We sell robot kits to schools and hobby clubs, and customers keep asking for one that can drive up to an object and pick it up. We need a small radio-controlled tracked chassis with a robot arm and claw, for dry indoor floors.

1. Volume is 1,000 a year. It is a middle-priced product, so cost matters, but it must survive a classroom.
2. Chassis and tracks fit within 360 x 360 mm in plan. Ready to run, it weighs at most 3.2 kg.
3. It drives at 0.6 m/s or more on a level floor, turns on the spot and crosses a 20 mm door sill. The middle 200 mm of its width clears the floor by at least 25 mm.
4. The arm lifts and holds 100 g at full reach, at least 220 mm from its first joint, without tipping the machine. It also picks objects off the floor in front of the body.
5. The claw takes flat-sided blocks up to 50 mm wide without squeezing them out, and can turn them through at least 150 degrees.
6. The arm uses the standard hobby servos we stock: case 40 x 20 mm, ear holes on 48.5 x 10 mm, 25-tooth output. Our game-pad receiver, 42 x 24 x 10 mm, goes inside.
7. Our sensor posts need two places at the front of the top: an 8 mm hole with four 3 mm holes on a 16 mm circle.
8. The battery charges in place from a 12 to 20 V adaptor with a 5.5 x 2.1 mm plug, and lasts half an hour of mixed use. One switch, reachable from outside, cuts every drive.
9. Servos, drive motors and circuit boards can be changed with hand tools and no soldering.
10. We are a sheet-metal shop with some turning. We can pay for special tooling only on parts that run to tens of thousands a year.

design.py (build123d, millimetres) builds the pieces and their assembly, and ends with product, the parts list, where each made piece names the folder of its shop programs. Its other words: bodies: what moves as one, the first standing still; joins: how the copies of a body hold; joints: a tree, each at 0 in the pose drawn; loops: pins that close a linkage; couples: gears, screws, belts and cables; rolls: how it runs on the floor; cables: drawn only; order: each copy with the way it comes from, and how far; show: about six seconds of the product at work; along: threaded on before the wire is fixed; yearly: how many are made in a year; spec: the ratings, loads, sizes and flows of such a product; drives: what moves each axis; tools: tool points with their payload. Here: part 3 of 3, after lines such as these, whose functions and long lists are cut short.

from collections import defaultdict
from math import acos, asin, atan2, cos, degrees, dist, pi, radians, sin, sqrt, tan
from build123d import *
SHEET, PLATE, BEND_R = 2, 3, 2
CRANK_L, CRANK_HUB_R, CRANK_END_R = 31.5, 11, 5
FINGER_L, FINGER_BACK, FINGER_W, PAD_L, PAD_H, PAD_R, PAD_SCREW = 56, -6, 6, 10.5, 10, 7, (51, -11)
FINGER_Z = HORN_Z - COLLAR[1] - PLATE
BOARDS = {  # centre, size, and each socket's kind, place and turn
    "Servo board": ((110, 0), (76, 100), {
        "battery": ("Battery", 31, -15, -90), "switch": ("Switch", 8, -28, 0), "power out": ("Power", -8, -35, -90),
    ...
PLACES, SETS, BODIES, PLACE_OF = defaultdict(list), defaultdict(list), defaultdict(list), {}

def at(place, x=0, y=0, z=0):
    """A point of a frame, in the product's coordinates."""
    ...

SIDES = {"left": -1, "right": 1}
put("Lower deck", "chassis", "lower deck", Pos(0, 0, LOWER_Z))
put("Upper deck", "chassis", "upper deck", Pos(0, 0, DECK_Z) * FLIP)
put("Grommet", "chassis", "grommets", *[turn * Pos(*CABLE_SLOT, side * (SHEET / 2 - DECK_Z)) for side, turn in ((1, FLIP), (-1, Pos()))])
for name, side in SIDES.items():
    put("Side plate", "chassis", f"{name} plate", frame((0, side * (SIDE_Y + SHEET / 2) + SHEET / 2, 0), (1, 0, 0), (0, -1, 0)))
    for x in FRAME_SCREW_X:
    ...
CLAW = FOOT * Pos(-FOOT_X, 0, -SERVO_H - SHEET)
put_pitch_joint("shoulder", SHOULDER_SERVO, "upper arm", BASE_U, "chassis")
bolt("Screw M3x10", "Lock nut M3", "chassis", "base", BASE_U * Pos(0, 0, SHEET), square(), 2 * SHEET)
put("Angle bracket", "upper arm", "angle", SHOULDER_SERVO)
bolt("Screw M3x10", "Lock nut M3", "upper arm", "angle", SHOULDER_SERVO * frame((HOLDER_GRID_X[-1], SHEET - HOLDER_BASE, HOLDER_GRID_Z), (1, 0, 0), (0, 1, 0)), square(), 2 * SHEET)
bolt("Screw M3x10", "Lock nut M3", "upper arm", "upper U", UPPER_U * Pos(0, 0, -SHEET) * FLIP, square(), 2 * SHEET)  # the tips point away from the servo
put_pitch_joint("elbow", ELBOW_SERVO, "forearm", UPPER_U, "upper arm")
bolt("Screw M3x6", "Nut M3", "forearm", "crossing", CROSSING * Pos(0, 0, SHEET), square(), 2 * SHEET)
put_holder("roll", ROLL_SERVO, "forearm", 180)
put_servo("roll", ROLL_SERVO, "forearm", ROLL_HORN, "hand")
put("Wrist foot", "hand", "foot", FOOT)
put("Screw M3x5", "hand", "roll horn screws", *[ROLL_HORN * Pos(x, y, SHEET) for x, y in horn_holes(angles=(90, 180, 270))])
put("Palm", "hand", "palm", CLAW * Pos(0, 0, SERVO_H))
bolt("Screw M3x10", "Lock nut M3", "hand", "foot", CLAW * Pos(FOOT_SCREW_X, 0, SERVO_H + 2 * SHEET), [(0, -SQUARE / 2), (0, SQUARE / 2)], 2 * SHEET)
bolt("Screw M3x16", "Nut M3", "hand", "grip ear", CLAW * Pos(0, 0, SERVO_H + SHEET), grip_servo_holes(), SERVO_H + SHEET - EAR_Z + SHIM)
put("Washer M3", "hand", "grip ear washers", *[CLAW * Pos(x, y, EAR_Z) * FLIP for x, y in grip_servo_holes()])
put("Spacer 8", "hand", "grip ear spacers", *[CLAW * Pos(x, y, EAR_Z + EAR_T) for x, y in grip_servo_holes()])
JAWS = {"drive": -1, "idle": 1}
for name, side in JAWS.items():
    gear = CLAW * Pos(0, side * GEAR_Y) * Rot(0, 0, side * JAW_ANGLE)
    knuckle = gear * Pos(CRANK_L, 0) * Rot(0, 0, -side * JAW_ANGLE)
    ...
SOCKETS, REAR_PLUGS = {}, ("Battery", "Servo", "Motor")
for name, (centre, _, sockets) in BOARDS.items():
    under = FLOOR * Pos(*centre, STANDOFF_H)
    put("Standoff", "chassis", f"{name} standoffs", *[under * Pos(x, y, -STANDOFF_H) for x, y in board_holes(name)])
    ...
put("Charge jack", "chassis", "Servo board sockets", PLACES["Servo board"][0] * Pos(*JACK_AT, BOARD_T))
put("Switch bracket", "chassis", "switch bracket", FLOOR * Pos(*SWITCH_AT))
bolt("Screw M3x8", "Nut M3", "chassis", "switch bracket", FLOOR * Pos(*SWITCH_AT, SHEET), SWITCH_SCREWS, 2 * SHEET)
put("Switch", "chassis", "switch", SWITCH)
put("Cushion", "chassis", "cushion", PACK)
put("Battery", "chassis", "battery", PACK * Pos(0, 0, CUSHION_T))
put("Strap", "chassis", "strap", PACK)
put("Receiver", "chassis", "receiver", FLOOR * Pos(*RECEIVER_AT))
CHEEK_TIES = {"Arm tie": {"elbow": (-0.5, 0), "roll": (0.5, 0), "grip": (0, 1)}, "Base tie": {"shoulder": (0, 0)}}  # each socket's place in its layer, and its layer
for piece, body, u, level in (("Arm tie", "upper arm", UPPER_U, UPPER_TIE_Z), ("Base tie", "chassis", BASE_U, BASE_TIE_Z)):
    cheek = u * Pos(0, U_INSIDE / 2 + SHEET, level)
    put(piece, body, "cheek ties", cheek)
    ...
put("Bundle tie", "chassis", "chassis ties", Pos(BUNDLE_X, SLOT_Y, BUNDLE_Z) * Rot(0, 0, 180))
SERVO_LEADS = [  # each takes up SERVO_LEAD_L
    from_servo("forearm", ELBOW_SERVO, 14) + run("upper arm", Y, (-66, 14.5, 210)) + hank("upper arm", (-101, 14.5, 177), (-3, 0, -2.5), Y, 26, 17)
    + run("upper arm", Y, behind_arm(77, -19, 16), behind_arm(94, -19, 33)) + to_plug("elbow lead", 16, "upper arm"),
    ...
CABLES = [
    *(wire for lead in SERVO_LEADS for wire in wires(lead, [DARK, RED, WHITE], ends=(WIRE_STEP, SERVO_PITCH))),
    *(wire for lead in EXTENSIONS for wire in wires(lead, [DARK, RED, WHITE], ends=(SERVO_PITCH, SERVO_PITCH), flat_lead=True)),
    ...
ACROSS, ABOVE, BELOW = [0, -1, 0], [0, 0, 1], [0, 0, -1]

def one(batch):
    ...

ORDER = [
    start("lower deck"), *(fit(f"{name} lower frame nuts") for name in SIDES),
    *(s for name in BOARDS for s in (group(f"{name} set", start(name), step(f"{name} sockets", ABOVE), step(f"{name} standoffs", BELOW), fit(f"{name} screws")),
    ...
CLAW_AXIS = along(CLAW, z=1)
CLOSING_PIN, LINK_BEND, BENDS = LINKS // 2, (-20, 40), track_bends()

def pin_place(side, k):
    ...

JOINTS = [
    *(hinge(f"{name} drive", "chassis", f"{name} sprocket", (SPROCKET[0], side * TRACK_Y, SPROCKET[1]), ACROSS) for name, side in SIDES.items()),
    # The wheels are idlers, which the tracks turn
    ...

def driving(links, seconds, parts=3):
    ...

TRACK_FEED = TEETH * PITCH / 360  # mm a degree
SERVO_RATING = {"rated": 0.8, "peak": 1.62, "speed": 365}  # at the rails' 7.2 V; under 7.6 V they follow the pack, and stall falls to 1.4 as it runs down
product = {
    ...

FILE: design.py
    "joins": [
        *([pin, link, "press"] for name in SIDES for pin, link in zip(SETS[f"{name} pins"], SETS[f"{name} links"])),
        *([one(f"{name} clinch nut"), one(f"{name} holder"), "press"] for name in ("shoulder", "elbow")),
        *([name, one(f"{level} deck"), "press"] for level in ("lower", "upper") for side in SIDES for name in SETS[f"{side} {level} frame nuts"]),
        *([one(f"{name} {pivot}"), one(f"{name} finger"), "press"] for name in JAWS for pivot in ("knuckle", "knee")),
        *([one(post), "Palm-1", "press"] for post in ("drive guide", "idle guide", "idle gear")),
        *([socket, one(name), "solder"] for name in BOARDS for socket in SETS[f"{name} sockets"]),
        *([one(f"{use} plug"), one(f"{use} socket"), "press"] for use in SOCKETS if f"{use} plug" in SETS),  # the JST plugs also latch
        ["Switch-1", "Switch bracket-1", "snap"], ["Receiver-1", "Lower deck-1", "glue"], ["Cushion-1", "Lower deck-1", "glue"],
        *([f"{piece}-1", one(f"{name} lead socket"), "tie"] for piece, names in CHEEK_TIES.items() for name in names),
        ["Arm tie-1", one("elbow U"), "tie"], ["Base tie-1", one("shoulder U"), "tie"],
        ["Strap-1", "Battery-1", "tie"], ["Strap-1", "Lower deck-1", "tie"],  # it closes by hook and loop
    ],
    "joints": JOINTS,
    "loops": [
        *({"between": [f"{name} {level} link", f"{name} finger"], "at": at(PLACE_OF[one(f"{name} {level} link")], CRANK_L, 0, SHEET / 2), "axis": CLAW_AXIS}
          for name in JAWS for level in ("lower", "upper")),
        *({"between": [f"{name} link {CLOSING_PIN - 1}", f"{name} link {CLOSING_PIN}"], "at": pin_place(side, CLOSING_PIN), "axis": ACROSS} for name, side in SIDES.items()),
    ],
    "couples": [
        {"follows": "idle gear", "drive": "grip", "ratio": 1, "between": ["Idle crank-1", "Drive crank-1"]},
        *({"follows": f"{name} track", "drive": f"{name} drive", "ratio": TRACK_FEED, "between": [one(f"{name} links"), one(f"{name} outer disc")]} for name in SIDES),
    ],
    "drives": [
        *({"joint": f"{name} drive", "by": [one(f"{name} motor"), SETS[f"{name} motor"][-1]], "rated": 0.1, "peak": 0.45, "speed": 1530} for name in SIDES),
        *({"joint": joint, "by": SETS[f"{name} servo"], **SERVO_RATING} for joint, name in (("shoulder",) * 2, ("elbow",) * 2, ("wrist roll", "roll"), ("grip",) * 2)),
    ],
    "tools": [{"on": "Palm-1", "at": at(CLAW, CRANK_L + PAD_SCREW[0], 0, FINGER_Z + PLATE / 2), "payload_kg": 0.1}],
    "rolls": {"along": [-1, 0, 0], "wheels": []},  # no wheel touches the floor: the robot runs on the ribs of its tracks
    "cables": CABLES,
    "order": ORDER,
    "show": [
        *driving(12, 1.5),
        {"move": {"wrist roll": 90, "grip": 40}, "seconds": 0.7},
        {"move": {"shoulder": 62, "elbow": -8}, "seconds": 1.1},
        {"move": {"grip": -10}, "seconds": 0.6},
        {"move": {"shoulder": -30, "elbow": 25}, "seconds": 1.2},
        {"move": {"wrist roll": -20}, "seconds": 0.7},
        {"move": {"shoulder": 0, "elbow": 0, "wrist roll": 0, "grip": 0}, "seconds": 0.8},
    ],
    "spec": {"grams": 2250 + 150, "size": [None, 315, None], "volts": 7.4},
}
